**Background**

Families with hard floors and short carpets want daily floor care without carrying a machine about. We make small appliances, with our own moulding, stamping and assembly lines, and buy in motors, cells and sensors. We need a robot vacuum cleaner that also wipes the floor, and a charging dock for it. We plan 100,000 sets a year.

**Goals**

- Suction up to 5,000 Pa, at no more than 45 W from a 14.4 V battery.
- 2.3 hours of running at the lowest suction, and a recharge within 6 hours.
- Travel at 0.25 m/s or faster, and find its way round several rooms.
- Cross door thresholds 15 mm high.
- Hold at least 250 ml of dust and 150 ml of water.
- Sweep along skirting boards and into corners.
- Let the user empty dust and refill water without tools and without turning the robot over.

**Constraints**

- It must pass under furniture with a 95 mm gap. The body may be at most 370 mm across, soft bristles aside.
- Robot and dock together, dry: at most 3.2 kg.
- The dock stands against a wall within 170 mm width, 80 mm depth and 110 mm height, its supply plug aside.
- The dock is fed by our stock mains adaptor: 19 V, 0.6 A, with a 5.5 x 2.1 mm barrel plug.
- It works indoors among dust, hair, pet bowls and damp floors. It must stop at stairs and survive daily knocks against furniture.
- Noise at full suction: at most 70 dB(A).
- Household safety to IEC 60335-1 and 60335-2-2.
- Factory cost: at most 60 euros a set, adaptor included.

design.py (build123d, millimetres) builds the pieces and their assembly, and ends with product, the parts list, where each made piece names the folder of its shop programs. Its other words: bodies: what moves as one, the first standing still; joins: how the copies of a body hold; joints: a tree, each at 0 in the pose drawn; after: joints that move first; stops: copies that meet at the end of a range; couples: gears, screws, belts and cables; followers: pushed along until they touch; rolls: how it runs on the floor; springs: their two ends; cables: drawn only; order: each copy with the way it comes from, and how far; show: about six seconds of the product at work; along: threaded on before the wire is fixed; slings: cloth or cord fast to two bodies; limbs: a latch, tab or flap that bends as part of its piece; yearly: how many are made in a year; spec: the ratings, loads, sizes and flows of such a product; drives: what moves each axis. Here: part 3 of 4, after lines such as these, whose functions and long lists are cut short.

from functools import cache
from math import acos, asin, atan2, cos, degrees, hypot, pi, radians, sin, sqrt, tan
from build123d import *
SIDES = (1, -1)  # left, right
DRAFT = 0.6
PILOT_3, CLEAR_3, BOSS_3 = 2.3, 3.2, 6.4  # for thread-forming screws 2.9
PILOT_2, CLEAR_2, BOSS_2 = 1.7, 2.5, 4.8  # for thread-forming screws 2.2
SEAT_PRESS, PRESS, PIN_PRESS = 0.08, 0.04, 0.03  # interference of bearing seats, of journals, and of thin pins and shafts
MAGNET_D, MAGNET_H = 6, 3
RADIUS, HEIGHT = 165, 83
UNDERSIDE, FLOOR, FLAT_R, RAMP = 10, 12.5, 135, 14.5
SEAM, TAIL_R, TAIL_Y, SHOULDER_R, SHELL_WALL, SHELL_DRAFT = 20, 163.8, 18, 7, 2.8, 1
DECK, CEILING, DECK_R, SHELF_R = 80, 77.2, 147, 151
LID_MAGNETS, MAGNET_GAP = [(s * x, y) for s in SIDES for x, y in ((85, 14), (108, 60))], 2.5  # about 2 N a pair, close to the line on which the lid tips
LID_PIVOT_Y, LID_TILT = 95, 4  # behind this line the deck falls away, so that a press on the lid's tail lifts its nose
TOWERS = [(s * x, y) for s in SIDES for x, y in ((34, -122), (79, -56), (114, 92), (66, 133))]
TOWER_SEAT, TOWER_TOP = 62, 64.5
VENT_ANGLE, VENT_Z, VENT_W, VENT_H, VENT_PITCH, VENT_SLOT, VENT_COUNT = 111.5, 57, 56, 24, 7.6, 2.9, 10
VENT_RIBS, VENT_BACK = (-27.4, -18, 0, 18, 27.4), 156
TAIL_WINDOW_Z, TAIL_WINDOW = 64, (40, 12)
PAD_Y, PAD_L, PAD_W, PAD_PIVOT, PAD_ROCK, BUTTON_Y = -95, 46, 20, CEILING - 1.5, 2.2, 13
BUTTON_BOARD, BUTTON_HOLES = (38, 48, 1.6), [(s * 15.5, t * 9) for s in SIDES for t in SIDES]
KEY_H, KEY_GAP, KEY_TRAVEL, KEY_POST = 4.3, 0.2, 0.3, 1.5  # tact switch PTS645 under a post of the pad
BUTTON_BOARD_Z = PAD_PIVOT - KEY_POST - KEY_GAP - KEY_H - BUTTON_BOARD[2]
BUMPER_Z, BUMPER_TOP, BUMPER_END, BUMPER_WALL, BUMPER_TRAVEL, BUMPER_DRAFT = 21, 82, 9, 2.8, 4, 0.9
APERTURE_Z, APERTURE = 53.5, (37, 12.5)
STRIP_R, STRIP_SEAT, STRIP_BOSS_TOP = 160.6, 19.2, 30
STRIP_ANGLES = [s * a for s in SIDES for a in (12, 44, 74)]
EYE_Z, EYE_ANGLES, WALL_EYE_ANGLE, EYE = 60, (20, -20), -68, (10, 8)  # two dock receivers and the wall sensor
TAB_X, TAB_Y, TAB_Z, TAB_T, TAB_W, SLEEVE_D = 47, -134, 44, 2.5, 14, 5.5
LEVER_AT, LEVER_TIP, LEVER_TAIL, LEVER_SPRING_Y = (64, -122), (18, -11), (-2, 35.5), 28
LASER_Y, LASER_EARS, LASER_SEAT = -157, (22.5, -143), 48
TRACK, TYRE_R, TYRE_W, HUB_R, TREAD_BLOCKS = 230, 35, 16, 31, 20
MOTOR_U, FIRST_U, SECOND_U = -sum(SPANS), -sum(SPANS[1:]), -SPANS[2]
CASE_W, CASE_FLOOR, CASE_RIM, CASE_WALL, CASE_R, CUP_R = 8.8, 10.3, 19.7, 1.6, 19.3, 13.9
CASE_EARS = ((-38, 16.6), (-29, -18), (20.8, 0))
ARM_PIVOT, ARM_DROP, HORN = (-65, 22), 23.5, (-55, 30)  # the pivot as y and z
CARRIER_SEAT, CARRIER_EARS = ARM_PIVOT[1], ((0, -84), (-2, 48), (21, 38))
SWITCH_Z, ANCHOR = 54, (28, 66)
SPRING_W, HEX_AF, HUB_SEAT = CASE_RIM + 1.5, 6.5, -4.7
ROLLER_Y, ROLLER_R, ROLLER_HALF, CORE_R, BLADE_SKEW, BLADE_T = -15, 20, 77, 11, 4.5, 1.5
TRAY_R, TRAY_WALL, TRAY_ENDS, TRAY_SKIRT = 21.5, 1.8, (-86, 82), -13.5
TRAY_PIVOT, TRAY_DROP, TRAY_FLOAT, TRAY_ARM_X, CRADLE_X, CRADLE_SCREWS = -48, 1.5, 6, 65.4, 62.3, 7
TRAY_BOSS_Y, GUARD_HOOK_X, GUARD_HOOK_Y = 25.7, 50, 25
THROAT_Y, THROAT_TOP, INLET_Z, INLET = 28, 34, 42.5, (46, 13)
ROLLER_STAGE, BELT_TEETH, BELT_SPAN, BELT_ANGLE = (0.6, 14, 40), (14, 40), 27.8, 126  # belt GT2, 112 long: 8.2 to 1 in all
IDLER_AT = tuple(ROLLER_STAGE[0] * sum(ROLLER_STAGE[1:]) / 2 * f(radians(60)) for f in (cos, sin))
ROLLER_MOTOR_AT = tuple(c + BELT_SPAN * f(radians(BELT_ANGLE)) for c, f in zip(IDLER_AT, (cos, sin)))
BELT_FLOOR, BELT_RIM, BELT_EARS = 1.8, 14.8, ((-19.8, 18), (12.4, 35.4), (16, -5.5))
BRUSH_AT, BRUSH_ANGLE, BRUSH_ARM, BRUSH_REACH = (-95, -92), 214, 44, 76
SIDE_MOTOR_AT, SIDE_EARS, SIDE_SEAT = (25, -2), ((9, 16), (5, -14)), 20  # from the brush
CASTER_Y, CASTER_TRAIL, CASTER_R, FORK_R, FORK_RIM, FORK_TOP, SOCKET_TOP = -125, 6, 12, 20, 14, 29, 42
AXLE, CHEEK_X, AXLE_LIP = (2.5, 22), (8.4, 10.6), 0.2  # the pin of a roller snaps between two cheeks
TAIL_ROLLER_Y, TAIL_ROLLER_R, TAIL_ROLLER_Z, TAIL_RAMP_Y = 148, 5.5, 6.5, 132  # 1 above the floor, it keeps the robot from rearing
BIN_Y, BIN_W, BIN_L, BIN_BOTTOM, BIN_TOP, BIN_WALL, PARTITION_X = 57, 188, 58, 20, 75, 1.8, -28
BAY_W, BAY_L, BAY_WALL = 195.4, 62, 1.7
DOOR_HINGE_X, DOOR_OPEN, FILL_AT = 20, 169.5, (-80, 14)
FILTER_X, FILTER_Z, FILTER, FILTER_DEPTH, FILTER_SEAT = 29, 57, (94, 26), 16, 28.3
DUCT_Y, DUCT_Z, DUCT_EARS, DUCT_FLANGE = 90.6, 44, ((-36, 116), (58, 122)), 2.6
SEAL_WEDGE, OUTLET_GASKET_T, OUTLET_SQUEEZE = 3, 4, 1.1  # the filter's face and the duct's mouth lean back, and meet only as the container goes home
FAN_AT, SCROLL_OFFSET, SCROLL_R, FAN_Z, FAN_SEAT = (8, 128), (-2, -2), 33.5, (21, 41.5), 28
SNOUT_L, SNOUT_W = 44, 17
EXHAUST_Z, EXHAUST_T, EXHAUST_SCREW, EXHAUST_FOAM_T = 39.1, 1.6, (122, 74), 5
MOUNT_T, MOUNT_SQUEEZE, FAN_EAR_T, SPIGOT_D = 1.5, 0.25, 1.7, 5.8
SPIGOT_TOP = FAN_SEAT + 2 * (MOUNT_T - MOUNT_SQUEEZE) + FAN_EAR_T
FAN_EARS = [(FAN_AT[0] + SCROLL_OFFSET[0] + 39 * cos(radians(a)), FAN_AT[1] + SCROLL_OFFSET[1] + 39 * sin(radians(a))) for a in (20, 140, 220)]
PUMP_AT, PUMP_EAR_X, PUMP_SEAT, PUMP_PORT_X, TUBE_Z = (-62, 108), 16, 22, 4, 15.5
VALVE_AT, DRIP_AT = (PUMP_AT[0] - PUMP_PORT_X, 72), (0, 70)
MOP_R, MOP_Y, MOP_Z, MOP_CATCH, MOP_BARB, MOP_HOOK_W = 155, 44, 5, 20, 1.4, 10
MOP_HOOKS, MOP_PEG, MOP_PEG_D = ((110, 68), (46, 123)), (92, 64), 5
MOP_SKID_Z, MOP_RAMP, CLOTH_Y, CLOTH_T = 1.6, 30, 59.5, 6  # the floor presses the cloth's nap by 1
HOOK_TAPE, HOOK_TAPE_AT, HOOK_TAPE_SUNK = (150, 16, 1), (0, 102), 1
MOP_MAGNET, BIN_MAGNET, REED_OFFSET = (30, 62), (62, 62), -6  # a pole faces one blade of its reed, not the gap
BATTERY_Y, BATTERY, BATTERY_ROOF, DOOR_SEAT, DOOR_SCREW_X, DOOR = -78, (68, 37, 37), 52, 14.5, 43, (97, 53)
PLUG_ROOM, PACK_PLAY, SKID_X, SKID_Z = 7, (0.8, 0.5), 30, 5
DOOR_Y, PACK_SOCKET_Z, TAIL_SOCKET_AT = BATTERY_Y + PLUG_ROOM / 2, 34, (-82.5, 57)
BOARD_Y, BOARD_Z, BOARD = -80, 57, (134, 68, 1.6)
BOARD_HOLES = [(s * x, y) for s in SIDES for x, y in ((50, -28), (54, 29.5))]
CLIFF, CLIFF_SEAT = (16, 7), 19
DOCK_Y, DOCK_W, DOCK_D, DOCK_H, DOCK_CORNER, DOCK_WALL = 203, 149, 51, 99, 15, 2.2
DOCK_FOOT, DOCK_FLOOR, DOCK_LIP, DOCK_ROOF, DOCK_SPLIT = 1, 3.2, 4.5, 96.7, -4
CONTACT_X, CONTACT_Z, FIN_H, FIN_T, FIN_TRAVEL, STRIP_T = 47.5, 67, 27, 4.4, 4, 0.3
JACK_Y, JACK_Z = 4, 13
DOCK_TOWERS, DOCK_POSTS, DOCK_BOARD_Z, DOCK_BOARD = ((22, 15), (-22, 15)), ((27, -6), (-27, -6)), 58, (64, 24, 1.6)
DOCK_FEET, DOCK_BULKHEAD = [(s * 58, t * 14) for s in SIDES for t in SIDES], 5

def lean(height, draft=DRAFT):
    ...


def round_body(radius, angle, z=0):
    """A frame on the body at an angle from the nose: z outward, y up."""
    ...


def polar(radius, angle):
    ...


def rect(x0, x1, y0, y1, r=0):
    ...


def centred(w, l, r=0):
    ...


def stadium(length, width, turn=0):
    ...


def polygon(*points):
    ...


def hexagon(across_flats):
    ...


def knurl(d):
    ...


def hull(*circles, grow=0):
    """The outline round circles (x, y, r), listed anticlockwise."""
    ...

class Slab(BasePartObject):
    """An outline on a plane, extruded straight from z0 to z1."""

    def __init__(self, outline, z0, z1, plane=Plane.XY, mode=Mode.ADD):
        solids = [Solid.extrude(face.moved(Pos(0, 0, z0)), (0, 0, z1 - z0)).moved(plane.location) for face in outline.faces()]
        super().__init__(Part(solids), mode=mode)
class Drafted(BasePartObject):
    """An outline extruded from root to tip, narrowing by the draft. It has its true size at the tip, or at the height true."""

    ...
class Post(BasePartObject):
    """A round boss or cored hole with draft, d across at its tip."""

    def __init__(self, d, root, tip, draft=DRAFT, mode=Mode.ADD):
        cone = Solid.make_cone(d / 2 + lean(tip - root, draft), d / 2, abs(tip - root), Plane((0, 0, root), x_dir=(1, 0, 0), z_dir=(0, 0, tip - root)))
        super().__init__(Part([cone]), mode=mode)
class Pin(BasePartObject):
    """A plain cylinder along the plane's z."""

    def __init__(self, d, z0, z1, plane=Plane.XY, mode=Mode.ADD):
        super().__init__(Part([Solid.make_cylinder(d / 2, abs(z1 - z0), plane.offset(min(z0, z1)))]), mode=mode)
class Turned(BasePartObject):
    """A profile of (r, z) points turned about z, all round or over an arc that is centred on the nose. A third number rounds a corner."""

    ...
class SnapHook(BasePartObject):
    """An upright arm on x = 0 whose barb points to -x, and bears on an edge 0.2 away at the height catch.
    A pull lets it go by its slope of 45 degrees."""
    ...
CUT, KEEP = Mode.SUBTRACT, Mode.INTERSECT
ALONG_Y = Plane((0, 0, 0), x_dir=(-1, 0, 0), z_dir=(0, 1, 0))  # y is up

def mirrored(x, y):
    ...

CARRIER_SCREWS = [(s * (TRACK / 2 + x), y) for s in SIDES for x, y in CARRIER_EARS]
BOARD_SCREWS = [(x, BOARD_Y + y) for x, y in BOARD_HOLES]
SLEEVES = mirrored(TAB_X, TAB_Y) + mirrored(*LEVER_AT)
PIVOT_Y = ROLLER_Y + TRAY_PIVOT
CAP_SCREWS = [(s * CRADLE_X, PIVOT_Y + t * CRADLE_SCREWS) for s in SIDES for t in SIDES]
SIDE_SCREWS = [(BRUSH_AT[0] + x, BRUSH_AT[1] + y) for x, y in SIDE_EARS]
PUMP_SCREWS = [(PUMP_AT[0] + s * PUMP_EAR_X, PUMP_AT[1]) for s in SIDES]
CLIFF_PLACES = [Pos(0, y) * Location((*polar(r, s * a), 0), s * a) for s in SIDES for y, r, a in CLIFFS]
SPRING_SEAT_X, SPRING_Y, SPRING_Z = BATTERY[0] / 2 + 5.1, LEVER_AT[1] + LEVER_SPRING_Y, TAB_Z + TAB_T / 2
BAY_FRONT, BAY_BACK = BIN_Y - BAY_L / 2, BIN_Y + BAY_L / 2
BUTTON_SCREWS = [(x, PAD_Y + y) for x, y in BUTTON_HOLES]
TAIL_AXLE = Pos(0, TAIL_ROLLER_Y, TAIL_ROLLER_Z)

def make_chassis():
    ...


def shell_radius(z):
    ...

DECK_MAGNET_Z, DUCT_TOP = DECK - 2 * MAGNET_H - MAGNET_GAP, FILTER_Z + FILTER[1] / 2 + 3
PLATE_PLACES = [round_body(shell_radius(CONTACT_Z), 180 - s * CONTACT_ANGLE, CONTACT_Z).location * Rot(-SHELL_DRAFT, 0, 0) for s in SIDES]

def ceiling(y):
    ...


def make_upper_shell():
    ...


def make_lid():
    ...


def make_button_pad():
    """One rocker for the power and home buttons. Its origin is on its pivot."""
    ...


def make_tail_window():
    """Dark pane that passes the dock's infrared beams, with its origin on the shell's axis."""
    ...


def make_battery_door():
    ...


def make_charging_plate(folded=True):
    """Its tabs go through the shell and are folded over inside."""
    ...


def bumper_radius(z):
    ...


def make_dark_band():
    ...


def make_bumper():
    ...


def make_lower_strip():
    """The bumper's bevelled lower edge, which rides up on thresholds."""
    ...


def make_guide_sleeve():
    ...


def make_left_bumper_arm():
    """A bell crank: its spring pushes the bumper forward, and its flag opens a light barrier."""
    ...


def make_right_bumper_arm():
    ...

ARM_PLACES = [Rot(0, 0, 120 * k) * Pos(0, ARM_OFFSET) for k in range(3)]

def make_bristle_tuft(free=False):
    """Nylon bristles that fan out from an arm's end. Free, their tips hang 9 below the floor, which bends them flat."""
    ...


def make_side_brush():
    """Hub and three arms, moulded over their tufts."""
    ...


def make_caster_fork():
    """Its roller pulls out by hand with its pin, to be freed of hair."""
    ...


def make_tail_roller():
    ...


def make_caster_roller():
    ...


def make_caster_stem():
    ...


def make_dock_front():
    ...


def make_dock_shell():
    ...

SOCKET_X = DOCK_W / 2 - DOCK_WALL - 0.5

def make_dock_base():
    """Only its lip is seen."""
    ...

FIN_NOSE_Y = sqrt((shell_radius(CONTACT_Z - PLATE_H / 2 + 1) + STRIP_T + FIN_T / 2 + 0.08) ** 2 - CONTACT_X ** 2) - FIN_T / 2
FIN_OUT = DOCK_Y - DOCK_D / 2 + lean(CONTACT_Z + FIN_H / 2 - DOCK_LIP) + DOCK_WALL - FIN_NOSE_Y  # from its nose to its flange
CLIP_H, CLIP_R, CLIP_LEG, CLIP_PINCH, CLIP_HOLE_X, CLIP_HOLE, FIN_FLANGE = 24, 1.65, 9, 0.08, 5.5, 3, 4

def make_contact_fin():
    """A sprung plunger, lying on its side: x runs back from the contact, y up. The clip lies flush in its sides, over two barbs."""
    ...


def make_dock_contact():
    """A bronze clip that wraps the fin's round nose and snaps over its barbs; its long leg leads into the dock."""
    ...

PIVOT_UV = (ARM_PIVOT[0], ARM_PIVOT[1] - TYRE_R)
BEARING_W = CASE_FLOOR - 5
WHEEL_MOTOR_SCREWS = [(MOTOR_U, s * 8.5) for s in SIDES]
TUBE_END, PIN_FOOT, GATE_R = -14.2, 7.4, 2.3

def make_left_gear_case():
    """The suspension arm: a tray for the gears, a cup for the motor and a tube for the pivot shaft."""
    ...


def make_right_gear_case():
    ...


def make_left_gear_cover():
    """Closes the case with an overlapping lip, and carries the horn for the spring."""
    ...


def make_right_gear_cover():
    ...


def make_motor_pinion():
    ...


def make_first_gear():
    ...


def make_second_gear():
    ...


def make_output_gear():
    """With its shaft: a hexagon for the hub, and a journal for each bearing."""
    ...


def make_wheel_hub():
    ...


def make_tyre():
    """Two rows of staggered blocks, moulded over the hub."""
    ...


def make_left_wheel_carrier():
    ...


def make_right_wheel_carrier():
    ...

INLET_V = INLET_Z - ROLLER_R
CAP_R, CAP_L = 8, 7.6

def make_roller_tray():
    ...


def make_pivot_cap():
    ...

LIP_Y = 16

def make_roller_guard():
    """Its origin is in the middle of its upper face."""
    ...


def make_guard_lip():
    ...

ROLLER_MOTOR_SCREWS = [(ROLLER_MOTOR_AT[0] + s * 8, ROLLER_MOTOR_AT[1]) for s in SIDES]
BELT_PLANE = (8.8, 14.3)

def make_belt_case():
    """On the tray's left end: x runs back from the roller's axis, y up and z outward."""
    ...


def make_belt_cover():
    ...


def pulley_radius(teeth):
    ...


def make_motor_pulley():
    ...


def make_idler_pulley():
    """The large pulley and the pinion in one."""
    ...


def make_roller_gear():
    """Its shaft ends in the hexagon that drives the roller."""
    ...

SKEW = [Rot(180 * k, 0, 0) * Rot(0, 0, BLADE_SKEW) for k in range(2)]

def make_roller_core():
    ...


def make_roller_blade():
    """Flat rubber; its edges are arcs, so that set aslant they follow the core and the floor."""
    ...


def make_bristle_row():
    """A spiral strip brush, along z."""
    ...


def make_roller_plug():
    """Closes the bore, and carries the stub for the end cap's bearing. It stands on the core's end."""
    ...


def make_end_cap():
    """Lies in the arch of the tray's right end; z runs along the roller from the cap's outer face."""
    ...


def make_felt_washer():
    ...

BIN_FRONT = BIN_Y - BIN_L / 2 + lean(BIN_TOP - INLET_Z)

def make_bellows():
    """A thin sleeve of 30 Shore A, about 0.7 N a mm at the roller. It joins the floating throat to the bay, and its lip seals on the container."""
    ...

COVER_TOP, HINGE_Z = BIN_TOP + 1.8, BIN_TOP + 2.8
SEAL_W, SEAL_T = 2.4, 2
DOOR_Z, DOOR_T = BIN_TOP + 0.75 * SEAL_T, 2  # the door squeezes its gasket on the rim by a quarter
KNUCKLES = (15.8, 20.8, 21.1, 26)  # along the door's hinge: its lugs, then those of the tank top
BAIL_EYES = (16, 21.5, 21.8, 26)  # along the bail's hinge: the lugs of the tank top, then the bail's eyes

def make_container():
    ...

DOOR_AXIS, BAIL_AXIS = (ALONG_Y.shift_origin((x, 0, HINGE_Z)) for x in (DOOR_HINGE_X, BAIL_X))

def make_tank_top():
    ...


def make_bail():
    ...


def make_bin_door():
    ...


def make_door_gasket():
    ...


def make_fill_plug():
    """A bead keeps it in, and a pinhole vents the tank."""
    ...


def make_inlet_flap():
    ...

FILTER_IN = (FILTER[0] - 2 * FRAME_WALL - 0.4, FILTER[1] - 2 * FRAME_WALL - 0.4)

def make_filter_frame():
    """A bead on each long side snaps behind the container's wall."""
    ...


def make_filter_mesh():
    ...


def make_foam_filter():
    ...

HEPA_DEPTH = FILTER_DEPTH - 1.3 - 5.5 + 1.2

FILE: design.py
def make_hepa_filter():
    pleats, width = 22, FILTER_IN[0] - 2
    folds = [(width * (k / pleats / 2 - 0.5), 0.8 + (HEPA_DEPTH - 2.4) * (k % 2)) for k in range(2 * pleats + 1)]
    with BuildPart() as hepa:
        Drafted(centred(FILTER_IN[0] + 0.14, FILTER_IN[1] + 0.14), 0, HEPA_DEPTH)
        Slab(centred(width - 0.4, FILTER_IN[1] - 2.4), 0, HEPA_DEPTH, mode=CUT)
        Slab(polygon(*folds, *((x, z + 0.9) for x, z in reversed(folds))), 1 - FILTER_IN[1] / 2, FILTER_IN[1] / 2 - 1, Plane.XZ)
        Slab(rect(-6, 6, -2, FILTER_IN[1] / 2 - 0.4, 1), -0.3, 0)  # its pull tab lies flat
    return hepa.part


MOUTH = (FILTER[0] - 4, FILTER[1] - 4)
FAN_GASKET_T = 3.6  # squeezed by three tenths


def make_outlet_gasket():
    """Soft polyurethane foam with a skin, which presses with about 10 N."""
    with BuildPart() as gasket:
        Slab(centred(MOUTH[0] + 7, MOUTH[1] + 7, 3) - centred(*MOUTH, 2), 0, OUTLET_GASKET_T)
    return gasket.part


def duct_plan(inset, front):
    """From the filter's width at the mouth to a round end over the fan."""
    x, half = FAN_AT[0] - FILTER_X, MOUTH[0] / 2 + 2
    circles = ((-half + 6, -9, 6), (half - 6, -9, 6), (half - 6.3, 3, 6), (x, FAN_AT[1] - DUCT_Y, 19), (-half + 6.3, 3, 6))
    return hull(*circles, grow=-inset) & rect(-100, 100, front, 100)


@cache
def duct_blank():
    """Its origin is under the middle of its mouth."""
    high = MOUTH[1] + 4
    with BuildPart() as duct:
        Drafted(duct_plan(0, 0.5), 0, high, true=0)
        Slab(polygon((-5, 0), (70, 0), (70, high - 14), (5, high), (-5, high)), -100, 100, Plane.YZ, mode=KEEP)
        for tip in (DUCT_TOP - DUCT_Z, -1.6):
            Drafted(rect(-MOUTH[0] / 2 - 5, MOUTH[0] / 2 + 5, -2, DUCT_FLANGE), 0, tip, true=0)
        split(bisect_by=ALONG_Y.shift_origin((0, 0, high / 2)).rotated((-SEAL_WEDGE, 0, 0)))
        for (x, y), inward in zip(DUCT_EARS, (1, -1)):
            with Locations((x - FILTER_X, y - DUCT_Y)):
                Slab(hull((0, 0, 4), (inward * 26, -3, 9)), 0, 2)
                Pin(CLEAR_3, 0, 2, mode=CUT)
    return duct.part


def duct_passage():
    high = MOUTH[1] + 2
    with BuildPart() as passage:
        Drafted(duct_plan(2, -2), 0, high, true=0)
        Slab(polygon((-2, 1.98), (70, 2.7), (70, high - 14), (4.7, high - 0.08), (-2, high)), -100, 100, Plane.YZ, mode=KEEP)
    return passage.part


def duct_throat():
    with BuildPart() as throat:
        with Locations((FAN_AT[0] - FILTER_X, FAN_AT[1] - DUCT_Y)):
            Pin(28, -1, 3.2)
    return throat.part


def make_fan_duct():
    with BuildPart() as duct:
        add(duct_blank())
        add([duct_passage(), duct_throat()], mode=CUT)
    return duct.part


SNOUT_X, SNOUT_Y = FAN_AT[0] + SCROLL_OFFSET[0] + SNOUT_L, FAN_AT[1] + SCROLL_OFFSET[1] - SCROLL_R + SNOUT_W / 2  # the middle of the fan's outlet
RISER_X = (87, 106)


@cache
def exhaust_blank():
    """A tube from the fan's snout rises into a trough behind the left vent; the upper shell is the trough's roof and outer wall."""
    front, back, floor = SNOUT_Y - SNOUT_W / 2 - EXHAUST_T, SNOUT_Y + SNOUT_W / 2 + EXHAUST_T, EXHAUST_Z + EXHAUST_T
    plan = polygon((RISER_X[0], front), (97, front), (101.2, 86.7), (101.2, 83), (145.2, 33.6), (145.2, 26), (RADIUS + 5, 26), (RADIUS + 5, back), (RISER_X[0], back))
    with BuildSketch() as room:
        add(plan)
        offset(amount=-2, kind=Kind.INTERSECTION)
    with BuildPart() as duct:
        Drafted(plan, EXHAUST_Z, CEILING, true=EXHAUST_Z)
        Drafted(room.sketch, CEILING, floor, mode=CUT)
        Post(2 * (shell_radius(CEILING) - SHELL_WALL - 0.3), EXHAUST_Z, CEILING, draft=SHELL_DRAFT, mode=KEEP)
        Slab(polygon((0, 0), (RADIUS, 0), *((y, ceiling(y) - 0.2) for y in (RADIUS, LID_PIVOT_Y, 0))), 0, RADIUS, Plane.YZ, mode=KEEP)
        Slab(rect(SNOUT_X + 0.3, RISER_X[0] + 1, front, back), EXHAUST_Z, floor)
        with BuildPart():
            Drafted(rect(SNOUT_X - 4, RISER_X[1], front, back), EXHAUST_Z, FAN_Z[0] - 1.7, true=EXHAUST_Z)
            Slab(riser_side(0), -RADIUS, 0, Plane.XZ, mode=KEEP)
        Slab(rect(RISER_X[0] + 2.2, RISER_X[1] - 1.8, front + 2.2, back - 2.2), EXHAUST_Z - 0.8, floor, mode=CUT)
        with Locations(TOWERS[2]):
            Pin(11.4, EXHAUST_Z, floor, mode=CUT)
        with Locations(EXHAUST_SCREW):
            Pin(CLEAR_3, EXHAUST_Z, floor, mode=CUT)
    return duct.part


def riser_side(inset):
    """The tube's end slopes up, and turns the air into the trough."""
    x, z = RISER_X[1] - inset, EXHAUST_Z - 4 + inset / 2
    return polygon((0, 0), (x - z, 0), (x, z), (x, HEIGHT), (0, HEIGHT))


def exhaust_passage():
    with BuildPart() as passage:
        Drafted(rect(SNOUT_Y - SNOUT_W / 2 - 0.2, SNOUT_Y + SNOUT_W / 2 + 0.2, FAN_Z[0] - 0.2, EXHAUST_Z), SNOUT_X - 5, RISER_X[1], true=SNOUT_X + 0.3, plane=Plane.YZ)
        Slab(riser_side(EXHAUST_T), -RADIUS, 0, Plane.XZ, mode=KEEP)
    return passage.part


def make_exhaust_duct():
    with BuildPart() as duct:
        add(exhaust_blank())
        add(exhaust_passage(), mode=CUT)
    return duct.part


def make_fan_gasket():
    with BuildPart() as gasket:
        Pin(38, 0, FAN_GASKET_T)
        Pin(28, 0, FAN_GASKET_T, mode=CUT)
    return gasket.part


def make_fan_mount():
    with BuildPart() as mount:
        Pin(10, 0, MOUNT_T)
        Pin(SPIGOT_D + 0.2, 0, MOUNT_T, mode=CUT)
    return mount.part


def make_exhaust_foam():
    """It fills the exhaust duct from floor to roof; its origin is in the middle of the vent."""
    with BuildPart() as foam:
        Slab(rect(-VENT_W / 2, VENT_W / 2, EXHAUST_Z + EXHAUST_T + 0.1 - VENT_Z, CEILING - 0.1 - VENT_Z, 1), 0, EXHAUST_FOAM_T)
    return foam.part


def make_battery_pad():
    with BuildPart() as pad:
        Slab(centred(BATTERY[0] - 8, BATTERY[1] - 5, 2), 0, 4)
    return pad.part


def mop_plan(front, grow=0):
    """Notched for the tail roller."""
    with BuildSketch() as plan:
        Circle(MOP_R + grow)
        add(rect(-RADIUS, RADIUS, front, RADIUS), mode=KEEP)
        fillet([v for v in plan.vertices() if v.Y < front + 1], 5 + grow)
        add(rect(grow - AXLE[1] / 2 - 4, AXLE[1] / 2 + 4 - grow, TAIL_RAMP_Y - 3 + grow, RADIUS, 3 - grow), mode=CUT)
    return plan.sketch


DRIP_HOLES = [(DRIP_AT[0] + x, DRIP_AT[1]) for x in (-72, -24, 24, 72)]

def make_mop_holder():
    """A plate whose trough spreads the water over four holes. A ramp leads a threshold's edge under the cloth; two pegs locate it and four hooks hold it."""
    plate, heel, edge = MOP_Z + 2, CLOTH_Y - 0.5, UNDERSIDE - 0.8
    toe, rise = MOP_Y + (edge - MOP_SKID_Z) / tan(radians(MOP_RAMP)), 1.8 / cos(radians(MOP_RAMP))
    with BuildPart() as holder:
        Drafted(mop_plan(MOP_Y), UNDERSIDE, MOP_SKID_Z, true=UNDERSIDE, draft=1)
        side = polygon((MOP_Y - 1, UNDERSIDE), (MOP_Y - 1, edge + lean(1, MOP_RAMP)), (toe, MOP_SKID_Z), (heel - 0.1, MOP_SKID_Z), (heel, MOP_Z), (RADIUS, MOP_Z), (RADIUS, UNDERSIDE))
        Slab(side, -RADIUS, RADIUS, Plane.YZ, mode=KEEP)
        with BuildPart(mode=CUT):
            Drafted(mop_plan(MOP_Y + 1.6, -1.6), UNDERSIDE, MOP_SKID_Z, true=UNDERSIDE, draft=1)
            low = MOP_SKID_Z + rise + lean(1.2, MOP_RAMP)
            Slab(polygon((MOP_Y, edge + rise), (toe - 1.2, low), (heel - 1.8, low), (heel - 1.7, plate), (RADIUS, plate), (RADIUS, edge + rise)), -RADIUS, RADIUS, Plane.YZ, mode=KEEP)
        with Locations(HOOK_TAPE_AT):
            Slab(centred(HOOK_TAPE[0] + 1, HOOK_TAPE[1] + 1, 1), MOP_Z, MOP_Z + HOOK_TAPE_SUNK, mode=CUT)
        with Locations(DRIP_AT):
            Slab(stadium(156, 8.4) - stadium(153.6, 6), plate, UNDERSIDE)
        with Locations(*DRIP_HOLES):
            Pin(2, MOP_Z, plate, mode=CUT)
        with Locations(MOP_MAGNET):
            Pin(MAGNET_D + 2.6, plate, UNDERSIDE)
            Pin(MAGNET_D + 0.1, UNDERSIDE - MAGNET_H, UNDERSIDE, mode=CUT)
        with Locations(*mirrored(*MOP_PEG)):
            Post(MOP_PEG_D, plate, FLOOR)
            Post(MOP_PEG_D - lean(8, 20), FLOOR, FLOOR + 4, draft=20)
            Post(2, MOP_Z, FLOOR + 1, mode=CUT)
        with Locations(*(Location((s * x, y, 0), 90 - s * 90) for s in SIDES for x, y in MOP_HOOKS)):
            Drafted(rect(-MOP_BARB - 0.4, 0.2, -MOP_HOOK_W / 2 - 1, MOP_HOOK_W / 2 + 1), MOP_Z, plate, mode=CUT)
            SnapHook(plate, MOP_CATCH, MOP_HOOK_W, MOP_BARB)
    return holder.part


def make_mop_cloth():
    with BuildPart() as cloth:
        Slab(mop_plan(CLOTH_Y, 1), 0, CLOTH_T)
    return cloth.part


# ---------------------------------------------------------------- circuit boards, bare

def board_outline():
    with BuildSketch() as outline:
        Rectangle(*BOARD[:2])
        chamfer(outline.vertices().group_by(Axis.Y)[0], 8)
    return outline.sketch


def make_main_board():
    with BuildPart() as board:
        Slab(board_outline(), 0, BOARD[2])
        with Locations(*BOARD_HOLES):
            Pin(CLEAR_3, 0, BOARD[2], mode=CUT)
    return board.part


def make_button_board():
    with BuildPart() as board:
        Slab(centred(*BUTTON_BOARD[:2]), 0, BUTTON_BOARD[2])
        with Locations(*BUTTON_HOLES):
            Pin(CLEAR_2, 0, BUTTON_BOARD[2], mode=CUT)
    return board.part


def make_dock_board():
    with BuildPart() as board:
        Slab(centred(*DOCK_BOARD[:2]), 0, DOCK_BOARD[2])
        with Locations(*((x, 0) for x, _ in DOCK_POSTS)):
            Pin(CLEAR_3, 0, DOCK_BOARD[2], mode=CUT)
    return board.part



def make_screw(d, length, head, high, pointed=True):
    """A pan head with a cross recess."""
    tip = ((0.1 * d, -length), (d / 2, 0.8 * d - length)) if pointed else ((0.38 * d, -length), (d / 2, 0.12 * d - length))
    with BuildPart() as screw:
        Turned((0, -length), *tip, (d / 2, 0), (head / 2, 0), (head / 2, 0.55 * high), (0.32 * head, high), (0, high))
        with Locations(Rot(0, 0, 0), Rot(0, 0, 90)):
            Slab(centred(0.5 * head, 0.12 * head), 0.45 * high, high, mode=CUT)
    return screw.part


def make_dowel(d, length):
    with BuildPart() as dowel:
        Pin(d, 0, length)
        chamfer(dowel.edges().filter_by(GeomType.CIRCLE), d / 10)
    return dowel.part


def make_knurled_pin(d, length):
    """Its upper end bites in the lug that it passes last."""
    with BuildPart() as pin:
        add(make_dowel(d, length))
        Slab(knurl(d), length - 3, length - 0.4)
    return pin.part


def make_ring(bore, outside, width):
    with BuildPart() as ring:
        Pin(outside, 0, width)
        Pin(bore, 0, width, mode=CUT)
    return ring.part


def make_magnet():
    with BuildPart() as magnet:
        Pin(MAGNET_D, 0, MAGNET_H)
        chamfer(magnet.edges().filter_by(GeomType.CIRCLE), 0.15)
    return magnet.part


def make_e_clip():
    with BuildPart() as clip:
        Pin(7, 0, 0.6)
        Slab(stadium(12, 2.7).moved(Pos(5, 0)), 0, 0.6, mode=CUT)
        Pin(3.2, 0, 0.6, mode=CUT)
    return clip.part


def make_foot():
    with BuildPart() as foot:
        Turned((0, 0), (5, 0), (4.2, -DOCK_FOOT), (0, -DOCK_FOOT))
    return foot.part


MOTOR_THREAD = 4.2  # deep


def make_motor_can(d, length, boss, shaft, screws, thread, encoder=False):
    """A brushed motor's can with its magnets; its face is at z = 0."""
    with BuildPart() as can:
        Pin(d, -length, 0)
        fillet(can.edges().filter_by(GeomType.CIRCLE), 0.6)
        Pin(boss, 0, 1.5)
        Pin(d - 6.4, 3 - length, -4.5, mode=CUT)
        if encoder:  # a board with two Hall sensors and the plug
            Pin(d - 2, -length - 1.6, -length)
            Slab(rect(-6, 6, 7.6, 10.4), -length - 6, -length - 1)
        else:
            with Locations((0, d / 2 - 4), (0, 4 - d / 2)):
                Slab(centred(2.8, 0.6), -length - 4, -length)
        Pin(shaft + 0.1, -length - 2, 2, mode=CUT)
        with Locations(*screws):
            Pin(thread, -MOTOR_THREAD, 0, mode=CUT)
    return can.part


def make_armature(d, length, shaft, reach, encoder=False):
    with BuildPart() as rotor:
        Pin(shaft, -length - (5.5 if encoder else 0), reach)
        Slab(knurl(shaft), reach - 4.5, reach - 0.4)
        Pin(d - 7.2, 8 - length, -5)
        Pin(5, 3.2 - length, -4.7)
        if encoder:
            Pin(14, -length - 5.5, -length - 3)
    return rotor.part


def make_drive_belt():
    # GT2, drawn without its teeth
    circles = ((*IDLER_AT, pulley_radius(BELT_TEETH[1])), (*ROLLER_MOTOR_AT, pulley_radius(BELT_TEETH[0])))
    with BuildPart() as belt:
        Slab(hull(*circles, grow=0.65) - hull(*circles, grow=0.02), BELT_PLANE[0] + 0.3, BELT_PLANE[1] - 0.2)
    return belt.part


def make_side_gearmotor():
    """A short motor upright on a flat spur gearbox; its origin is on the floor under the output."""
    with BuildPart() as unit:
        Slab(hull((0, 0, 8.5), (*SIDE_MOTOR_AT, 16.5)), 15.4, SIDE_SEAT + 1.8)
        with Locations(SIDE_MOTOR_AT):
            Pin(32, SIDE_SEAT, 41)
            Pin(8, 41, 42)
        for x, y in SIDE_EARS:
            Slab(hull((x, y, 3.2), (x / 2, y / 2, 4)), SIDE_SEAT, SIDE_SEAT + 1.8)
        with Locations(*SIDE_EARS):
            Pin(5.6, 15, SIDE_SEAT, mode=CUT)
            Pin(CLEAR_2, 15, SIDE_SEAT + 2, mode=CUT)
        Pin(6.1, 15, 16.6, mode=CUT)
        Pin(14.6, 16.6, 20.4, mode=CUT)
    return unit.part


def make_side_output():
    with BuildPart() as output:
        Pin(14, 16.7, 20.3)
        Pin(6, 14.5, 17)
        Slab(hexagon(5), 9.4, 14.5)
        Pin(PILOT_2, 9, 15.5, mode=CUT)
    return output.part


def make_fan_housing():
    """The scroll of a brushless blower, which breathes in from above and blows to the left."""
    low, high = FAN_Z

    with BuildPart() as scroll:
        with Locations(SCROLL_OFFSET):
            Pin(2 * SCROLL_R, low, high)
            Slab(rect(0, SNOUT_L, -SCROLL_R, SNOUT_W - SCROLL_R), low, high)
        for ear_x, ear_y in FAN_EARS:
            with Locations((ear_x - FAN_AT[0], ear_y - FAN_AT[1])):
                Pin(13, FAN_SEAT + MOUNT_T - MOUNT_SQUEEZE, SPIGOT_TOP - MOUNT_T + MOUNT_SQUEEZE)
                Pin(SPIGOT_D + 0.6, FAN_SEAT, SPIGOT_TOP, mode=CUT)
        Pin(30, low - 3.5, low)
        with Locations(SCROLL_OFFSET):
            Pin(2 * SCROLL_R - 3, low + 1.5, high - 1.5, mode=CUT)
            Slab(rect(0, SNOUT_L + 1, 1.5 - SCROLL_R, SNOUT_W - 1.5 - SCROLL_R), low + 1.5, high - 1.5, mode=CUT)
        Pin(28, high - 2, high, mode=CUT)
        Pin(21, low, low + 8)
        Pin(3.06, low - 2, low + 9, mode=CUT)
    return scroll.part


def make_fan_impeller():
    low, high = FAN_Z[0] + 8.6, FAN_Z[1] - 2.2
    with BuildPart() as impeller:
        Turned((0, FAN_Z[0] - 1.8), (1.5, FAN_Z[0] - 1.8), (1.5, low - 0.4), (11, low - 0.4), (11, low - 6), (13, low - 6), (13, low), (27, low), (27, low + 1.2), (7, low + 1.6), (3, low + 5), (0, low + 5.5))
        with PolarLocations(19.5, 11):
            with Locations(Rot(0, 0, -48)):
                Slab(centred(17, 0.9), low + 1, high - 0.5)
        Turned((14.5, high - 1), (27, high - 1), (27, high), (14.5, high))
    return impeller.part


def make_water_pump():
    with BuildPart() as pump:
        Pin(22, 12.8, PUMP_SEAT + 4)
        Pin(16, PUMP_SEAT, 48)
        Slab(stadium(2 * PUMP_EAR_X + 6, 6), PUMP_SEAT, PUMP_SEAT + 1.8)
        with Locations(*mirrored(PUMP_EAR_X, 0)):
            Pin(CLEAR_2, PUMP_SEAT, PUMP_SEAT + 2, mode=CUT)
        with Locations(*((s * PUMP_PORT_X, 0, TUBE_Z) for s in SIDES)):
            Pin(2.6, -14, 0, ALONG_Y)
            with Locations(ALONG_Y.location):
                Post(2.5, -14, -16.5, draft=7)
            Pin(1.4, -17, 0, ALONG_Y, mode=CUT)
        with Locations((0, 0, TUBE_Z)):
            Slab(centred(2 * PUMP_PORT_X + 4, 4), -1, 1, mode=CUT)
    return pump.part


def make_barbed_elbow(leg, stub):
    """Its barb points to +y, its leg runs along z to the height leg, and a blind stub the other way."""
    with BuildPart() as elbow:
        Slab(centred(5, 5), -2.3 if stub else FLOOR - TUBE_Z, 2.3)
        Pin(3, 0, leg)
        if stub:
            Pin(3, -4.2, 0)
        Pin(2.6, 0, 5, ALONG_Y)
        with Locations(ALONG_Y.location):
            Post(2.5, 5, 7.5, draft=7)
        Pin(1.8, -1.2 if stub else 1.2, leg, mode=CUT)
        Pin(1.4, 0, 8, ALONG_Y, mode=CUT)
    return elbow.part


def make_tube(*points):
    with BuildPart() as tube:
        with BuildLine() as way:
            FilletPolyline(*points, radius=6) if len(points) > 2 else Line(*points)
        with BuildSketch(Plane(way.wire() @ 0, z_dir=way.wire() % 0)):
            Circle(2.1)
            Circle(1.25, mode=CUT)
        sweep()
    return tube.part


def make_tank_valve():
    """A silicone slit valve, held open by the elbow's leg."""
    with BuildPart() as valve:
        Turned((1.7, -0.8), (4.5, -0.8), (4.5, 0), (4.25, 0), (4.25, BIN_WALL), (5.5, BIN_WALL), (5.5, BIN_WALL + 0.8), (2.6, BIN_WALL + 1.2), (1.2, BIN_WALL + 1.2), (1.2, 0.4))
    return valve.part


def make_battery():
    """Four 18650 cells, two by two, with their protection board, in a sleeve."""
    with BuildPart() as pack:
        Slab(centred(*BATTERY[1:], 9.2), -BATTERY[0] / 2, BATTERY[0] / 2, Plane.YZ)
    return pack.part


def make_laser_module():
    """Emitter and receiver look out along -y from y = 0, through a mask that follows the bumper."""
    with BuildPart() as laser:
        with Locations((0, -LASER_Y)):
            Turned((-LASER_Y - 2, -16.5), (-LASER_Y, -16.5), (-LASER_Y, 8.5), (-LASER_Y - 2, 8.5), arc=20)
        Slab(stadium(APERTURE[0] + 1, APERTURE[1] + 2), 1.5, 22, ALONG_Y)
        with Locations((0, LASER_EARS[1] - LASER_Y, LASER_SEAT - APERTURE_Z)):
            Slab(stadium(2 * LASER_EARS[0] + 7, 7), 0, 2)
            with Locations(*mirrored(LASER_EARS[0], 0)):
                Pin(CLEAR_3, 0, 2, mode=CUT)
        for x, d in ((9, 9), (-9, 6)):
            with Locations((x, 0)):
                Pin(d, 0, 1.4, ALONG_Y, mode=CUT)
    return laser.part


def make_wire_socket(width):
    """Its back lies on y = 0, and its mouth looks down."""
    with BuildPart() as socket:
        Slab(rect(-width / 2, width / 2, -6, 0), 0, 13)
        Slab(rect(1 - width / 2, width / 2 - 1, -5, -1), 0, 7, mode=CUT)
    return socket.part


def make_wire_plug(width):
    with BuildPart() as plug:
        Slab(rect(1 - width / 2, width / 2 - 1, -5 - PRESS / 2, -1 + PRESS / 2), 0, 7)
        Slab(rect(0.5 - width / 2, width / 2 - 0.5, -5.5, -0.5), -5, 0)
    return plug.part


def make_hook_tape():
    with BuildPart() as tape:
        Slab(centred(*HOOK_TAPE[:2]), -HOOK_TAPE[2], 0)
    return tape.part


def make_cliff_sensor():
    """An infrared pair behind a clear cover that looks at the floor."""
    with BuildPart() as sensor:
        Drafted(centred(CLIFF[0] - 0.1, CLIFF[1] - 0.1), 13, 0)
        Slab(centred(CLIFF[0] - 3, CLIFF[1] - 2.4), -3, 0)
        Slab(centred(1, CLIFF[1] - 2.4), -3, -0.5, mode=CUT)
    return sensor.part


def make_infrared_eye():
    """z looks outward from the face that is glued."""
    with BuildPart() as eye:
        Slab(centred(EYE[0] + 3, EYE[1] + 3), -2.4, 0)
        Slab(centred(*EYE), 0, 0.9)
    return eye.part


def make_tail_receiver():
    with BuildPart() as receiver:
        Slab(centred(30, 9), -4, 0)
        with Locations(*mirrored(10, 0)):
            Slab(centred(6, 7), -7, -4)
    return receiver.part


def make_light_barrier():
    """It hangs under the main board."""
    with BuildPart() as barrier:
        Slab(centred(5, 11), -8, 0)
        Slab(centred(6, 5), -9, -2.6, mode=CUT)
    return barrier.part


def make_switch_body(width, length, high, plunger, travel):
    """Its plunger stands out of the face z = 0 toward -z."""
    with BuildPart() as body:
        Slab(centred(width, length), 0, high)
        Pin(plunger + 0.1, 0, 0.6, mode=CUT)
        Pin(plunger + 1.2, 0.6, 1.1 + travel, mode=CUT)
    return body.part


def make_switch_plunger(d, reach, inside):
    with BuildPart() as plunger:
        Pin(d, -reach, inside)
        Pin(d + 1.1, inside, inside + 0.5)
    return plunger.part


def make_reed_switch():
    with BuildPart() as reed:
        Slab(centred(16, 4), 0, 3.5)
    return reed.part


def make_speaker():
    with BuildPart() as speaker:
        Slab(centred(42, 22, 7), 0, 3)
        Slab(centred(36, 17, 6), 0, 0.8, mode=CUT)
        Pin(15, 3, 7)
    return speaker.part


def make_supply_socket():
    """For a barrel plug 5.5 x 2.1, which goes in along -z."""
    with BuildPart() as socket:
        Slab(rect(-4.5, 4.5, -6.5, 4.5), -14, 0)
        Pin(5.5, -9.6, 0, mode=CUT)
    return socket.part


PLUG_L = 27


def make_supply_plug():
    with BuildPart() as plug:
        Turned((1.05, -9.5), (2.75, -9.5), (2.75, 0), (4.4, 0), (4.4, 11), (3.8, 12), (3.6, 18), (3.2, 18.5), (2.8, PLUG_L), (0, PLUG_L), (0, 0), (1.05, 0))
        for z in (19.6, 22, 24.4):
            Turned((2.2, z), (4, z), (4, z + 1), (2.2, z + 1), mode=CUT)
    return plug.part


# ---------------------------------------------------------------- where the copies stand

def on_arm(side, u=0, v=0, w=0):
    return Plane((side * (TRACK / 2 + w), u, TYRE_R + v), x_dir=(0, 1, 0), z_dir=(side, 0, 0)).location


def on_drive(u=0, v=0, w=0):
    return Plane((TRAY_ENDS[1] + w, ROLLER_Y + u, ROLLER_R + v), x_dir=(0, 1, 0), z_dir=(1, 0, 0)).location


def on_roller(x):
    return on_drive(w=x - TRAY_ENDS[1])


def between(a, b):
    return Plane(a, z_dir=Vector(b) - Vector(a)).location


def span(ends):
    return round((Vector(ends[1]) - Vector(ends[0])).length, 1)


OVER = Rot(180, 0, 0)
WHEEL_MOTOR = dict(d=24.4, length=30.8, shaft=2, encoder=True)
ROLLER_MOTOR = dict(d=27.7, length=38, shaft=2.3)
DROP_TRAVEL = 5.8  # a drop switch trips after 5, when its wheel hangs 21 of 27 down
KEY_BODY = 3.4
KEY_Z = BUTTON_BOARD_Z + BUTTON_BOARD[2] + KEY_BODY
REEDS = [(x + REED_OFFSET, y) for x, y in (MOP_MAGNET, BIN_MAGNET)]
FLAG_AT = (LEVER_AT[0] + LEVER_TAIL[0], LEVER_AT[1] + LEVER_TAIL[1])
FLAP_Y, PACK_SOCKET_Y = BIN_FRONT + BIN_WALL, DOOR_Y + (BATTERY[1] + PLUG_ROOM) / 2 + 1
TAIL_SOCKET = Pos(TAIL_SOCKET_AT[0], BAY_BACK + BAY_WALL + lean(CEILING - TAIL_SOCKET_AT[1]), TAIL_SOCKET_AT[1]) * Rot(180 + DRAFT, 0, 0)
SUSPENSION_ENDS = [((s * (TRACK / 2 + SPRING_W), HORN[0] + 4.4, TYRE_R + HORN[1]), (s * (TRACK / 2 + SPRING_W), ANCHOR[0] - 4.1, ANCHOR[1])) for s in SIDES]
BUMPER_SPRING_ENDS = [((s * SPRING_SEAT_X, SPRING_Y, SPRING_Z), (s * (LEVER_AT[0] - 5), SPRING_Y, SPRING_Z)) for s in SIDES]
FIN_SPRING_ENDS = [((s * CONTACT_X, FIN_NOSE_Y + FIN_OUT + FIN_FLANGE, CONTACT_Z), (s * CONTACT_X, DOCK_Y + DOCK_BULKHEAD - 0.75, CONTACT_Z)) for s in SIDES]
SUCTION_WAY = ((VALVE_AT[0], VALVE_AT[1] + 2.8, TUBE_Z), (VALVE_AT[0], PUMP_AT[1] - 11.5, TUBE_Z))
DELIVERY_WAY = ((PUMP_AT[0] + PUMP_PORT_X, PUMP_AT[1] - 11.5, TUBE_Z), (PUMP_AT[0] + PUMP_PORT_X, 80, TUBE_Z), (-44, DRIP_AT[1], TUBE_Z), (DRIP_AT[0] - 2.8, DRIP_AT[1], TUBE_Z))


# Each spring is drawn as the tube that its coils fill; the suspension spring's hooks go through the holes in horn and anchor
# Wound with initial tension and stretched to 80.5 inside its hooks, that spring gives 7 N at the tyre against a load of 10, so the arm stays on its upper stop

def make_suspension_spring():
    return make_ring(4.6, 6, span(SUSPENSION_ENDS[0]))


def make_bumper_spring():
    return make_ring(4.3, 5, span(BUMPER_SPRING_ENDS[0]))


def make_contact_spring():
    return make_ring(5.4, 6.2, span(FIN_SPRING_ENDS[0]))


if __name__ == "__main__":
    screw_3, long_screw_3, screw_2, washer = make_screw(2.9, 9.5, 5.5, 2.4), make_screw(2.9, 13, 5.5, 2.4), make_screw(2.2, 6.5, 4.2, 1.8), make_ring(3.2, 9, 0.8)
    screw_m3, screw_m25 = make_screw(3, 5, 5.6, 2.4, False), make_screw(2.5, 5, 5, 2.1, False)
    inner_688, outer_688, inner_684, outer_684 = make_ring(8, 10.6, 5), make_ring(10.8, 16, 5), make_ring(4, 5.6, 4), make_ring(5.8, 9, 4)
    magnet, gear_pin, tuft, felt, blade, row = make_magnet(), make_dowel(2, 14), make_bristle_tuft(), make_felt_washer(), make_roller_blade(), make_bristle_row()
    pinion, first, second, output, hub, tyre = make_motor_pinion(), make_first_gear(), make_second_gear(), make_output_gear(), make_wheel_hub(), make_tyre()
    wheel_can = make_motor_can(**WHEEL_MOTOR, boss=6.4, screws=[(0, 8.5), (0, -8.5)], thread=3)
    wheel_rotor = make_armature(**WHEEL_MOTOR, reach=7)
    drop_body, drop_plunger = make_switch_body(5.8, 12.8, 12, 2.2, DROP_TRAVEL + 1), make_switch_plunger(2.2, SWITCH_Z - TYRE_R - CUP_R + 0.06, 0.6 + DROP_TRAVEL)
    key_body, key_plunger = make_switch_body(6, 6, KEY_BODY, 3.5, KEY_TRAVEL), make_switch_plunger(3.5, KEY_H - KEY_BODY, 0.6)
    sleeve, cap, mount, fin, clip, plate = make_guide_sleeve(), make_pivot_cap(), make_fan_mount(), make_contact_fin(), make_dock_contact(), make_charging_plate()
    cliff, eye, barrier, reed, foot = make_cliff_sensor(), make_infrared_eye(), make_light_barrier(), make_reed_switch(), make_foot()
    shaft, door_pin, axle = make_knurled_pin(3, 30), make_knurled_pin(1.5, 10), make_dowel(*AXLE)
    suspension, bumper_spring, contact_spring = make_suspension_spring(), make_bumper_spring(), make_contact_spring()

    tray, bin_, dock, caster = Pos(0, ROLLER_Y, ROLLER_R), Pos(0, BIN_Y), Pos(0, DOCK_Y), Pos(0, CASTER_Y)
    brush = Pos(*BRUSH_AT) * Rot(0, 0, BRUSH_ANGLE)
    filters = Plane((FILTER_X, BIN_Y + FILTER_SEAT, FILTER_Z), x_dir=(1, 0, 0), z_dir=(0, -1, 0)).location
    caster_axle = Plane.YZ.shift_origin((0, CASTER_Y + CASTER_TRAIL, CASTER_R)).location
    tail_axle = TAIL_AXLE * Plane.YZ.location
    fins = [Plane((s * CONTACT_X, FIN_NOSE_Y, CONTACT_Z), x_dir=(0, 1, 0), z_dir=(1, 0, 0)).location for s in SIDES]
    keys = [Pos(0, PAD_Y + s * BUTTON_Y, KEY_Z) * OVER for s in SIDES]
    drops = [Pos(s * TRACK / 2, MOTOR_U, SWITCH_Z) for s in SIDES]
    vents = [round_body(VENT_BACK, s * VENT_ANGLE, VENT_Z).location * Rot(-DRAFT, 0, 0) for s in SIDES]
    eyes = {a: round_body(bumper_radius(EYE_Z) - BUMPER_WALL - 0.12, a, EYE_Z).location * Rot(-BUMPER_DRAFT, 0, 0) for a in (*EYE_ANGLES, WALL_EYE_ANGLE)}
    jack = dock * Plane((SOCKET_X, JACK_Y, JACK_Z), x_dir=(0, 1, 0), z_dir=(1, 0, 0)).location
    tail = round_body(0, 180, TAIL_WINDOW_Z).location
    backward = ALONG_Y.location
    pack_socket = Pos(0, PACK_SOCKET_Y + lean(BATTERY_ROOF - PACK_SOCKET_Z), PACK_SOCKET_Z) * Rot(DRAFT, 0, 0)

    assembly = Compound(children=[
        make_chassis(),  # Chassis-1
        make_upper_shell(),  # Upper shell-1
        *[Pos(*at, TOWER_SEAT) * OVER * screw_3 for at in TOWERS],  # Shell screw
        make_lid(),  # Lid-1
        *[Pos(*at, DECK - MAGNET_H) * magnet for at in LID_MAGNETS],  # Lid magnet
        *[Pos(*at, DECK_MAGNET_Z) * magnet for at in LID_MAGNETS],  # Deck magnet
        Pos(0, PAD_Y, PAD_PIVOT) * make_button_pad(),  # Button pad-1
        Pos(0, PAD_Y, BUTTON_BOARD_Z) * make_button_board(),  # Button board-1
        *[place * key_body for place in keys],  # Key switch
        *[place * key_plunger for place in keys],  # Key plunger
        *[Pos(*at, BUTTON_BOARD_Z) * OVER * screw_2 for at in BUTTON_SCREWS],  # Button board screw
        tail * make_tail_window(),  # Tail window-1
        tail * Pos(0, 0, shell_radius(TAIL_WINDOW_Z) - SHELL_WALL - 1) * make_tail_receiver(),  # Tail receiver-1
        *[place * plate for place in PLATE_PLACES],  # Charging plate
        vents[0] * Pos(0, 0, -EXHAUST_FOAM_T) * make_exhaust_foam(),  # Exhaust foam-1
        vents[1] * OVER * make_speaker(),  # Speaker-1
        TAIL_SOCKET * make_wire_socket(21),  # Tail socket-1
        TAIL_SOCKET * make_wire_plug(21),  # Tail plug-1

        make_bumper(),  # Bumper-1
        make_dark_band(),  # Dark band window-1
        make_lower_strip(),  # Lower strip-1
        *[Pos(*polar(STRIP_R, a), STRIP_SEAT) * OVER * screw_2 for a in STRIP_ANGLES],  # Strip screw
        *[eyes[a] * eye for a in EYE_ANGLES],  # Infrared eye
        eyes[WALL_EYE_ANGLE] * eye,  # Wall sensor-1
        Pos(*LEVER_AT, TAB_Z) * make_left_bumper_arm(),  # Left bumper arm-1
        Pos(-LEVER_AT[0], LEVER_AT[1], TAB_Z) * make_right_bumper_arm(),  # Right bumper arm-1
        *[between(*ends) * bumper_spring for ends in BUMPER_SPRING_ENDS],  # Bumper spring
        *[Pos(*at, TAB_Z - 0.2) * sleeve for at in SLEEVES],  # Guide sleeve
        *[Pos(*at, TAB_Z + TAB_T + 1.7) * long_screw_3 for at in SLEEVES],  # Sleeve screw

        Pos(TRACK / 2, 0) * make_left_wheel_carrier(),  # Left wheel carrier-1
        Pos(-TRACK / 2, 0) * make_right_wheel_carrier(),  # Right wheel carrier-1
        *[Pos(*at, CARRIER_SEAT + 2.5) * screw_3 for at in CARRIER_SCREWS],  # Carrier screw
        on_arm(1) * make_left_gear_case(),  # Left gear case-1
        on_arm(1, w=-TRACK) * make_right_gear_case(),  # Right gear case-1
        on_arm(1) * make_left_gear_cover(),  # Left gear cover-1
        on_arm(1, w=-TRACK) * make_right_gear_cover(),  # Right gear cover-1
        *[on_arm(s, *at, CASE_RIM + CASE_WALL) * screw_2 for s in SIDES for at in CASE_EARS],  # Gear cover screw
        *[on_arm(s, MOTOR_U, 0, CASE_W) * Rot(0, 0, 90 - s * 90) * wheel_can for s in SIDES],  # Wheel motor
        *[on_arm(s, MOTOR_U, 0, CASE_W) * wheel_rotor for s in SIDES],  # Wheel motor rotor
        *[on_arm(s, *at, CASE_FLOOR) * screw_m3 for s in SIDES for at in WHEEL_MOTOR_SCREWS],  # Wheel motor screw
        *[on_arm(s, MOTOR_U) * pinion for s in SIDES],  # Motor pinion
        *[on_arm(s, FIRST_U) * first for s in SIDES],  # First gear
        *[on_arm(s, SECOND_U) * second for s in SIDES],  # Second gear
        *[on_arm(s) * output for s in SIDES],  # Output gear
        *[on_arm(s, u, 0, PIN_FOOT) * gear_pin for s in SIDES for u in (FIRST_U, SECOND_U)],  # Gear pin
        *[on_arm(s, w=BEARING_W) * inner_688 for s in SIDES],  # Axle bearing inner ring
        *[on_arm(s, w=BEARING_W) * outer_688 for s in SIDES],  # Axle bearing outer ring
        *[on_arm(s, w=CASE_RIM) * inner_684 for s in SIDES],  # Cover bearing inner ring
        *[on_arm(s, w=CASE_RIM) * outer_684 for s in SIDES],  # Cover bearing outer ring
        *[on_arm(s) * hub for s in SIDES],  # Wheel hub
        *[on_arm(s) * tyre for s in SIDES],  # Tyre
        *[on_arm(s, w=HUB_SEAT) * OVER * screw_3 for s in SIDES],  # Hub screw
        *[on_arm(s, *PIVOT_UV, TUBE_END - 3.5) * shaft for s in SIDES],  # Pivot shaft
        *[between(*ends) * suspension for ends in SUSPENSION_ENDS],  # Suspension spring
        *[place * drop_body for place in drops],  # Drop switch
        *[place * drop_plunger for place in drops],  # Drop switch plunger

        tray * make_roller_tray(),  # Roller tray-1
        *[Pos(s * CRADLE_X, PIVOT_Y, ROLLER_R) * cap for s in SIDES],  # Pivot cap
        *[Pos(*at, ROLLER_R + 1.8) * screw_2 for at in CAP_SCREWS],  # Pivot cap screw
        on_drive() * make_belt_case(),  # Belt case-1
        *[on_drive(s * TRAY_BOSS_Y, 0, BELT_FLOOR) * screw_2 for s in SIDES],  # Belt case screw
        on_drive() * make_belt_cover(),  # Belt cover-1
        *[on_drive(*at, BELT_RIM + 1.6) * screw_2 for at in BELT_EARS],  # Belt cover screw
        on_drive(*ROLLER_MOTOR_AT) * make_motor_can(**ROLLER_MOTOR, boss=10, screws=[(8, 0), (-8, 0)], thread=2.5),  # Roller motor-1
        on_drive(*ROLLER_MOTOR_AT) * make_armature(**ROLLER_MOTOR, reach=14.2),  # Roller motor rotor-1
        *[on_drive(*at, BELT_FLOOR) * screw_m25 for at in ROLLER_MOTOR_SCREWS],  # Roller motor screw
        on_drive(*ROLLER_MOTOR_AT) * make_motor_pulley(),  # Motor pulley-1
        on_drive() * make_drive_belt(),  # Drive belt-1

        on_drive(*IDLER_AT) * Rot(0, 0, 240) * make_idler_pulley(),  # Idler pulley-1
        on_drive(*IDLER_AT) * make_dowel(2, 16),  # Idler pin-1
        on_drive() * Rot(0, 0, 60) * make_roller_gear(),  # Roller gear-1
        on_drive(w=BELT_FLOOR - 5) * inner_688,  # Drive bearing inner ring-1
        on_drive(w=BELT_FLOOR - 5) * outer_688,  # Drive bearing outer ring-1
        tray * make_roller_core(),  # Roller core-1
        *[tray * place * Plane.XZ.location * blade for place in SKEW],  # Roller blade
        *[on_roller(0) * Rot(0, 0, turn) * row for turn in (0, 180)],  # Bristle row
        on_roller(-ROLLER_HALF) * make_roller_plug(),  # Roller plug-1
        *[on_roller(x) * felt for x in (ROLLER_HALF, -ROLLER_HALF - 1.7)],  # Felt washer
        on_roller(TRAY_ENDS[0]) * make_end_cap(),  # End cap-1
        on_roller(TRAY_ENDS[0] + CAP_L - 5) * inner_684,  # End bearing inner ring-1
        on_roller(TRAY_ENDS[0] + CAP_L - 5) * outer_684,  # End bearing outer ring-1
        tray * Pos(0, 0, TRAY_SKIRT) * make_roller_guard(),  # Roller guard-1
        Pos(0, ROLLER_Y + LIP_Y, (ROLLER_R + TRAY_SKIRT) / 2 + 0.2) * backward * make_guard_lip(),  # Guard lip-1
        Pos(0, ROLLER_Y + THROAT_Y - lean(INLET_V), INLET_Z) * backward * make_bellows(),  # Bellows-1

        Pos(*BRUSH_AT) * make_side_gearmotor(),  # Side gearmotor-1
        brush * make_side_output(),  # Side gearmotor output-1
        *[Pos(*at, SIDE_SEAT + 1.8) * screw_2 for at in SIDE_SCREWS],  # Side gearmotor screw
        brush * make_side_brush(),  # Side brush-1
        *[brush * place * tuft for place in ARM_PLACES],  # Bristle tuft
        brush * Pos(0, 0, 7.6) * OVER * screw_2,  # Brush screw-1
        caster * make_caster_fork(),  # Caster fork-1
        caster * Pos(0, 0, 2 * CASTER_R + 0.4) * make_caster_stem(),  # Caster stem-1
        caster * Pos(0, 0, SOCKET_TOP + 0.22) * make_e_clip(),  # Caster clip-1
        caster_axle * make_caster_roller(),  # Caster roller-1
        caster_axle * Pos(0, 0, -AXLE[1] / 2) * axle,  # Caster pin-1
        tail_axle * make_tail_roller(),  # Tail roller-1
        tail_axle * Pos(0, 0, -AXLE[1] / 2) * axle,  # Tail roller pin-1

        bin_ * make_container(),  # Container-1
        bin_ * make_tank_top(),  # Tank top-1
        bin_ * make_bin_door(),  # Bin door-1
        *[bin_ * DOOR_AXIS.location * Rot(90 - s * 90, 0, 0) * Pos(0, 0, KNUCKLES[3] - 9.7) * door_pin for s in SIDES],  # Door pin
        bin_ * Pos(0, 0, DOOR_Z - SEAL_T) * make_door_gasket(),  # Door gasket-1
        bin_ * make_bail(),  # Bail-1
        *[bin_ * BAIL_AXIS.location * Rot(90 - s * 90, 0, 0) * Pos(0, 0, BAIL_EYES[3] - 10) * door_pin for s in SIDES],  # Bail pin
        bin_ * Pos(*FILL_AT, COVER_TOP) * make_fill_plug(),  # Fill plug-1
        Pos(*VALVE_AT, BIN_BOTTOM) * make_tank_valve(),  # Tank valve-1
        Pos(*BIN_MAGNET, BIN_BOTTOM) * magnet,  # Container magnet-1
        Pos(0, FLAP_Y, INLET_Z) * backward * Rot(-DRAFT, 0, 0) * make_inlet_flap(),  # Inlet flap-1
        filters * make_filter_frame(),  # Filter frame-1
        filters * Pos(0, 0, FILTER_DEPTH - 1.8) * make_filter_mesh(),  # Filter mesh-1
        filters * Pos(0, 0, FILTER_DEPTH - 6.8) * make_foam_filter(),  # Foam filter-1
        filters * Pos(0, 0, -1.2) * make_hepa_filter(),  # HEPA filter-1
        Pos(FILTER_X, DUCT_Y, FILTER_Z) * Rot(-SEAL_WEDGE, 0, 0) * backward * Pos(0, 0, -OUTLET_GASKET_T) * make_outlet_gasket(),  # Outlet gasket-1
        Pos(FILTER_X, DUCT_Y, DUCT_Z) * make_fan_duct(),  # Fan duct-1
        *[Pos(*at, DUCT_Z + 2) * screw_3 for at in DUCT_EARS],  # Duct screw
        Pos(*FAN_AT, DUCT_Z - FAN_GASKET_T) * make_fan_gasket(),  # Fan gasket-1
        Pos(*FAN_AT) * make_fan_housing(),  # Fan-1
        Pos(*FAN_AT) * make_fan_impeller(),  # Fan impeller-1
        *[Pos(*at, z) * mount for z in (FAN_SEAT, SPIGOT_TOP - MOUNT_T) for at in FAN_EARS],  # Fan mount
        *[Pos(*at, SPIGOT_TOP) * washer for at in FAN_EARS],  # Fan washer
        *[Pos(*at, SPIGOT_TOP + 0.8) * screw_3 for at in FAN_EARS],  # Fan screw
        make_exhaust_duct(),  # Exhaust duct-1
        Pos(*EXHAUST_SCREW, EXHAUST_Z + EXHAUST_T) * screw_3,  # Exhaust duct screw-1

        Pos(*PUMP_AT) * make_water_pump(),  # Water pump-1
        *[Pos(*at, PUMP_SEAT + 1.8) * screw_2 for at in PUMP_SCREWS],  # Pump screw
        Pos(*VALVE_AT, TUBE_Z) * make_barbed_elbow(9, True),  # Tank elbow-1
        Pos(*DRIP_AT, TUBE_Z) * Rot(0, 0, 90) * make_barbed_elbow(-7, False),  # Drip elbow-1
        make_tube(*SUCTION_WAY),  # Suction tube-1
        make_tube(*DELIVERY_WAY),  # Delivery tube-1
        make_mop_holder(),  # Mop holder-1
        Pos(*HOOK_TAPE_AT, MOP_Z + HOOK_TAPE_SUNK) * make_hook_tape(),  # Hook tape-1
        make_mop_cloth(),  # Mop cloth-1
        Pos(*MOP_MAGNET, UNDERSIDE - MAGNET_H) * magnet,  # Mop magnet-1
        *[Pos(*at, FLOOR) * reed for at in REEDS],  # Reed switch

        Pos(0, BATTERY_Y, BATTERY_ROOF - BATTERY[2] / 2) * make_battery(),  # Battery-1
        pack_socket * make_wire_socket(16),  # Battery socket-1
        pack_socket * make_wire_plug(16),  # Battery plug-1
        Pos(0, DOOR_Y) * make_battery_door(),  # Battery door-1
        Pos(0, BATTERY_Y, FLOOR) * make_battery_pad(),  # Battery pad-1
        *[Pos(s * DOOR_SCREW_X, DOOR_Y, DOOR_SEAT - 1.8) * OVER * screw_3 for s in SIDES],  # Battery door screw
        Pos(0, BOARD_Y, BOARD_Z) * make_main_board(),  # Main board-1
        *[Pos(*at, BOARD_Z) * barrier for at in mirrored(*FLAG_AT)],  # Light barrier
        *[Pos(*at, BOARD_Z + BOARD[2]) * screw_3 for at in BOARD_SCREWS],  # Board screw
        Pos(0, LASER_Y, APERTURE_Z) * make_laser_module(),  # Laser module-1
        *[Pos(*at, LASER_SEAT + 2) * screw_3 for at in mirrored(*LASER_EARS)],  # Laser screw
        *[place * Pos(0, 0, CLIFF_SEAT) * cliff for place in CLIFF_PLACES],  # Cliff sensor

        dock * make_dock_base(),  # Dock base-1
        dock * make_dock_front(),  # Dock front-1
        dock * make_dock_shell(),  # Dock shell-1
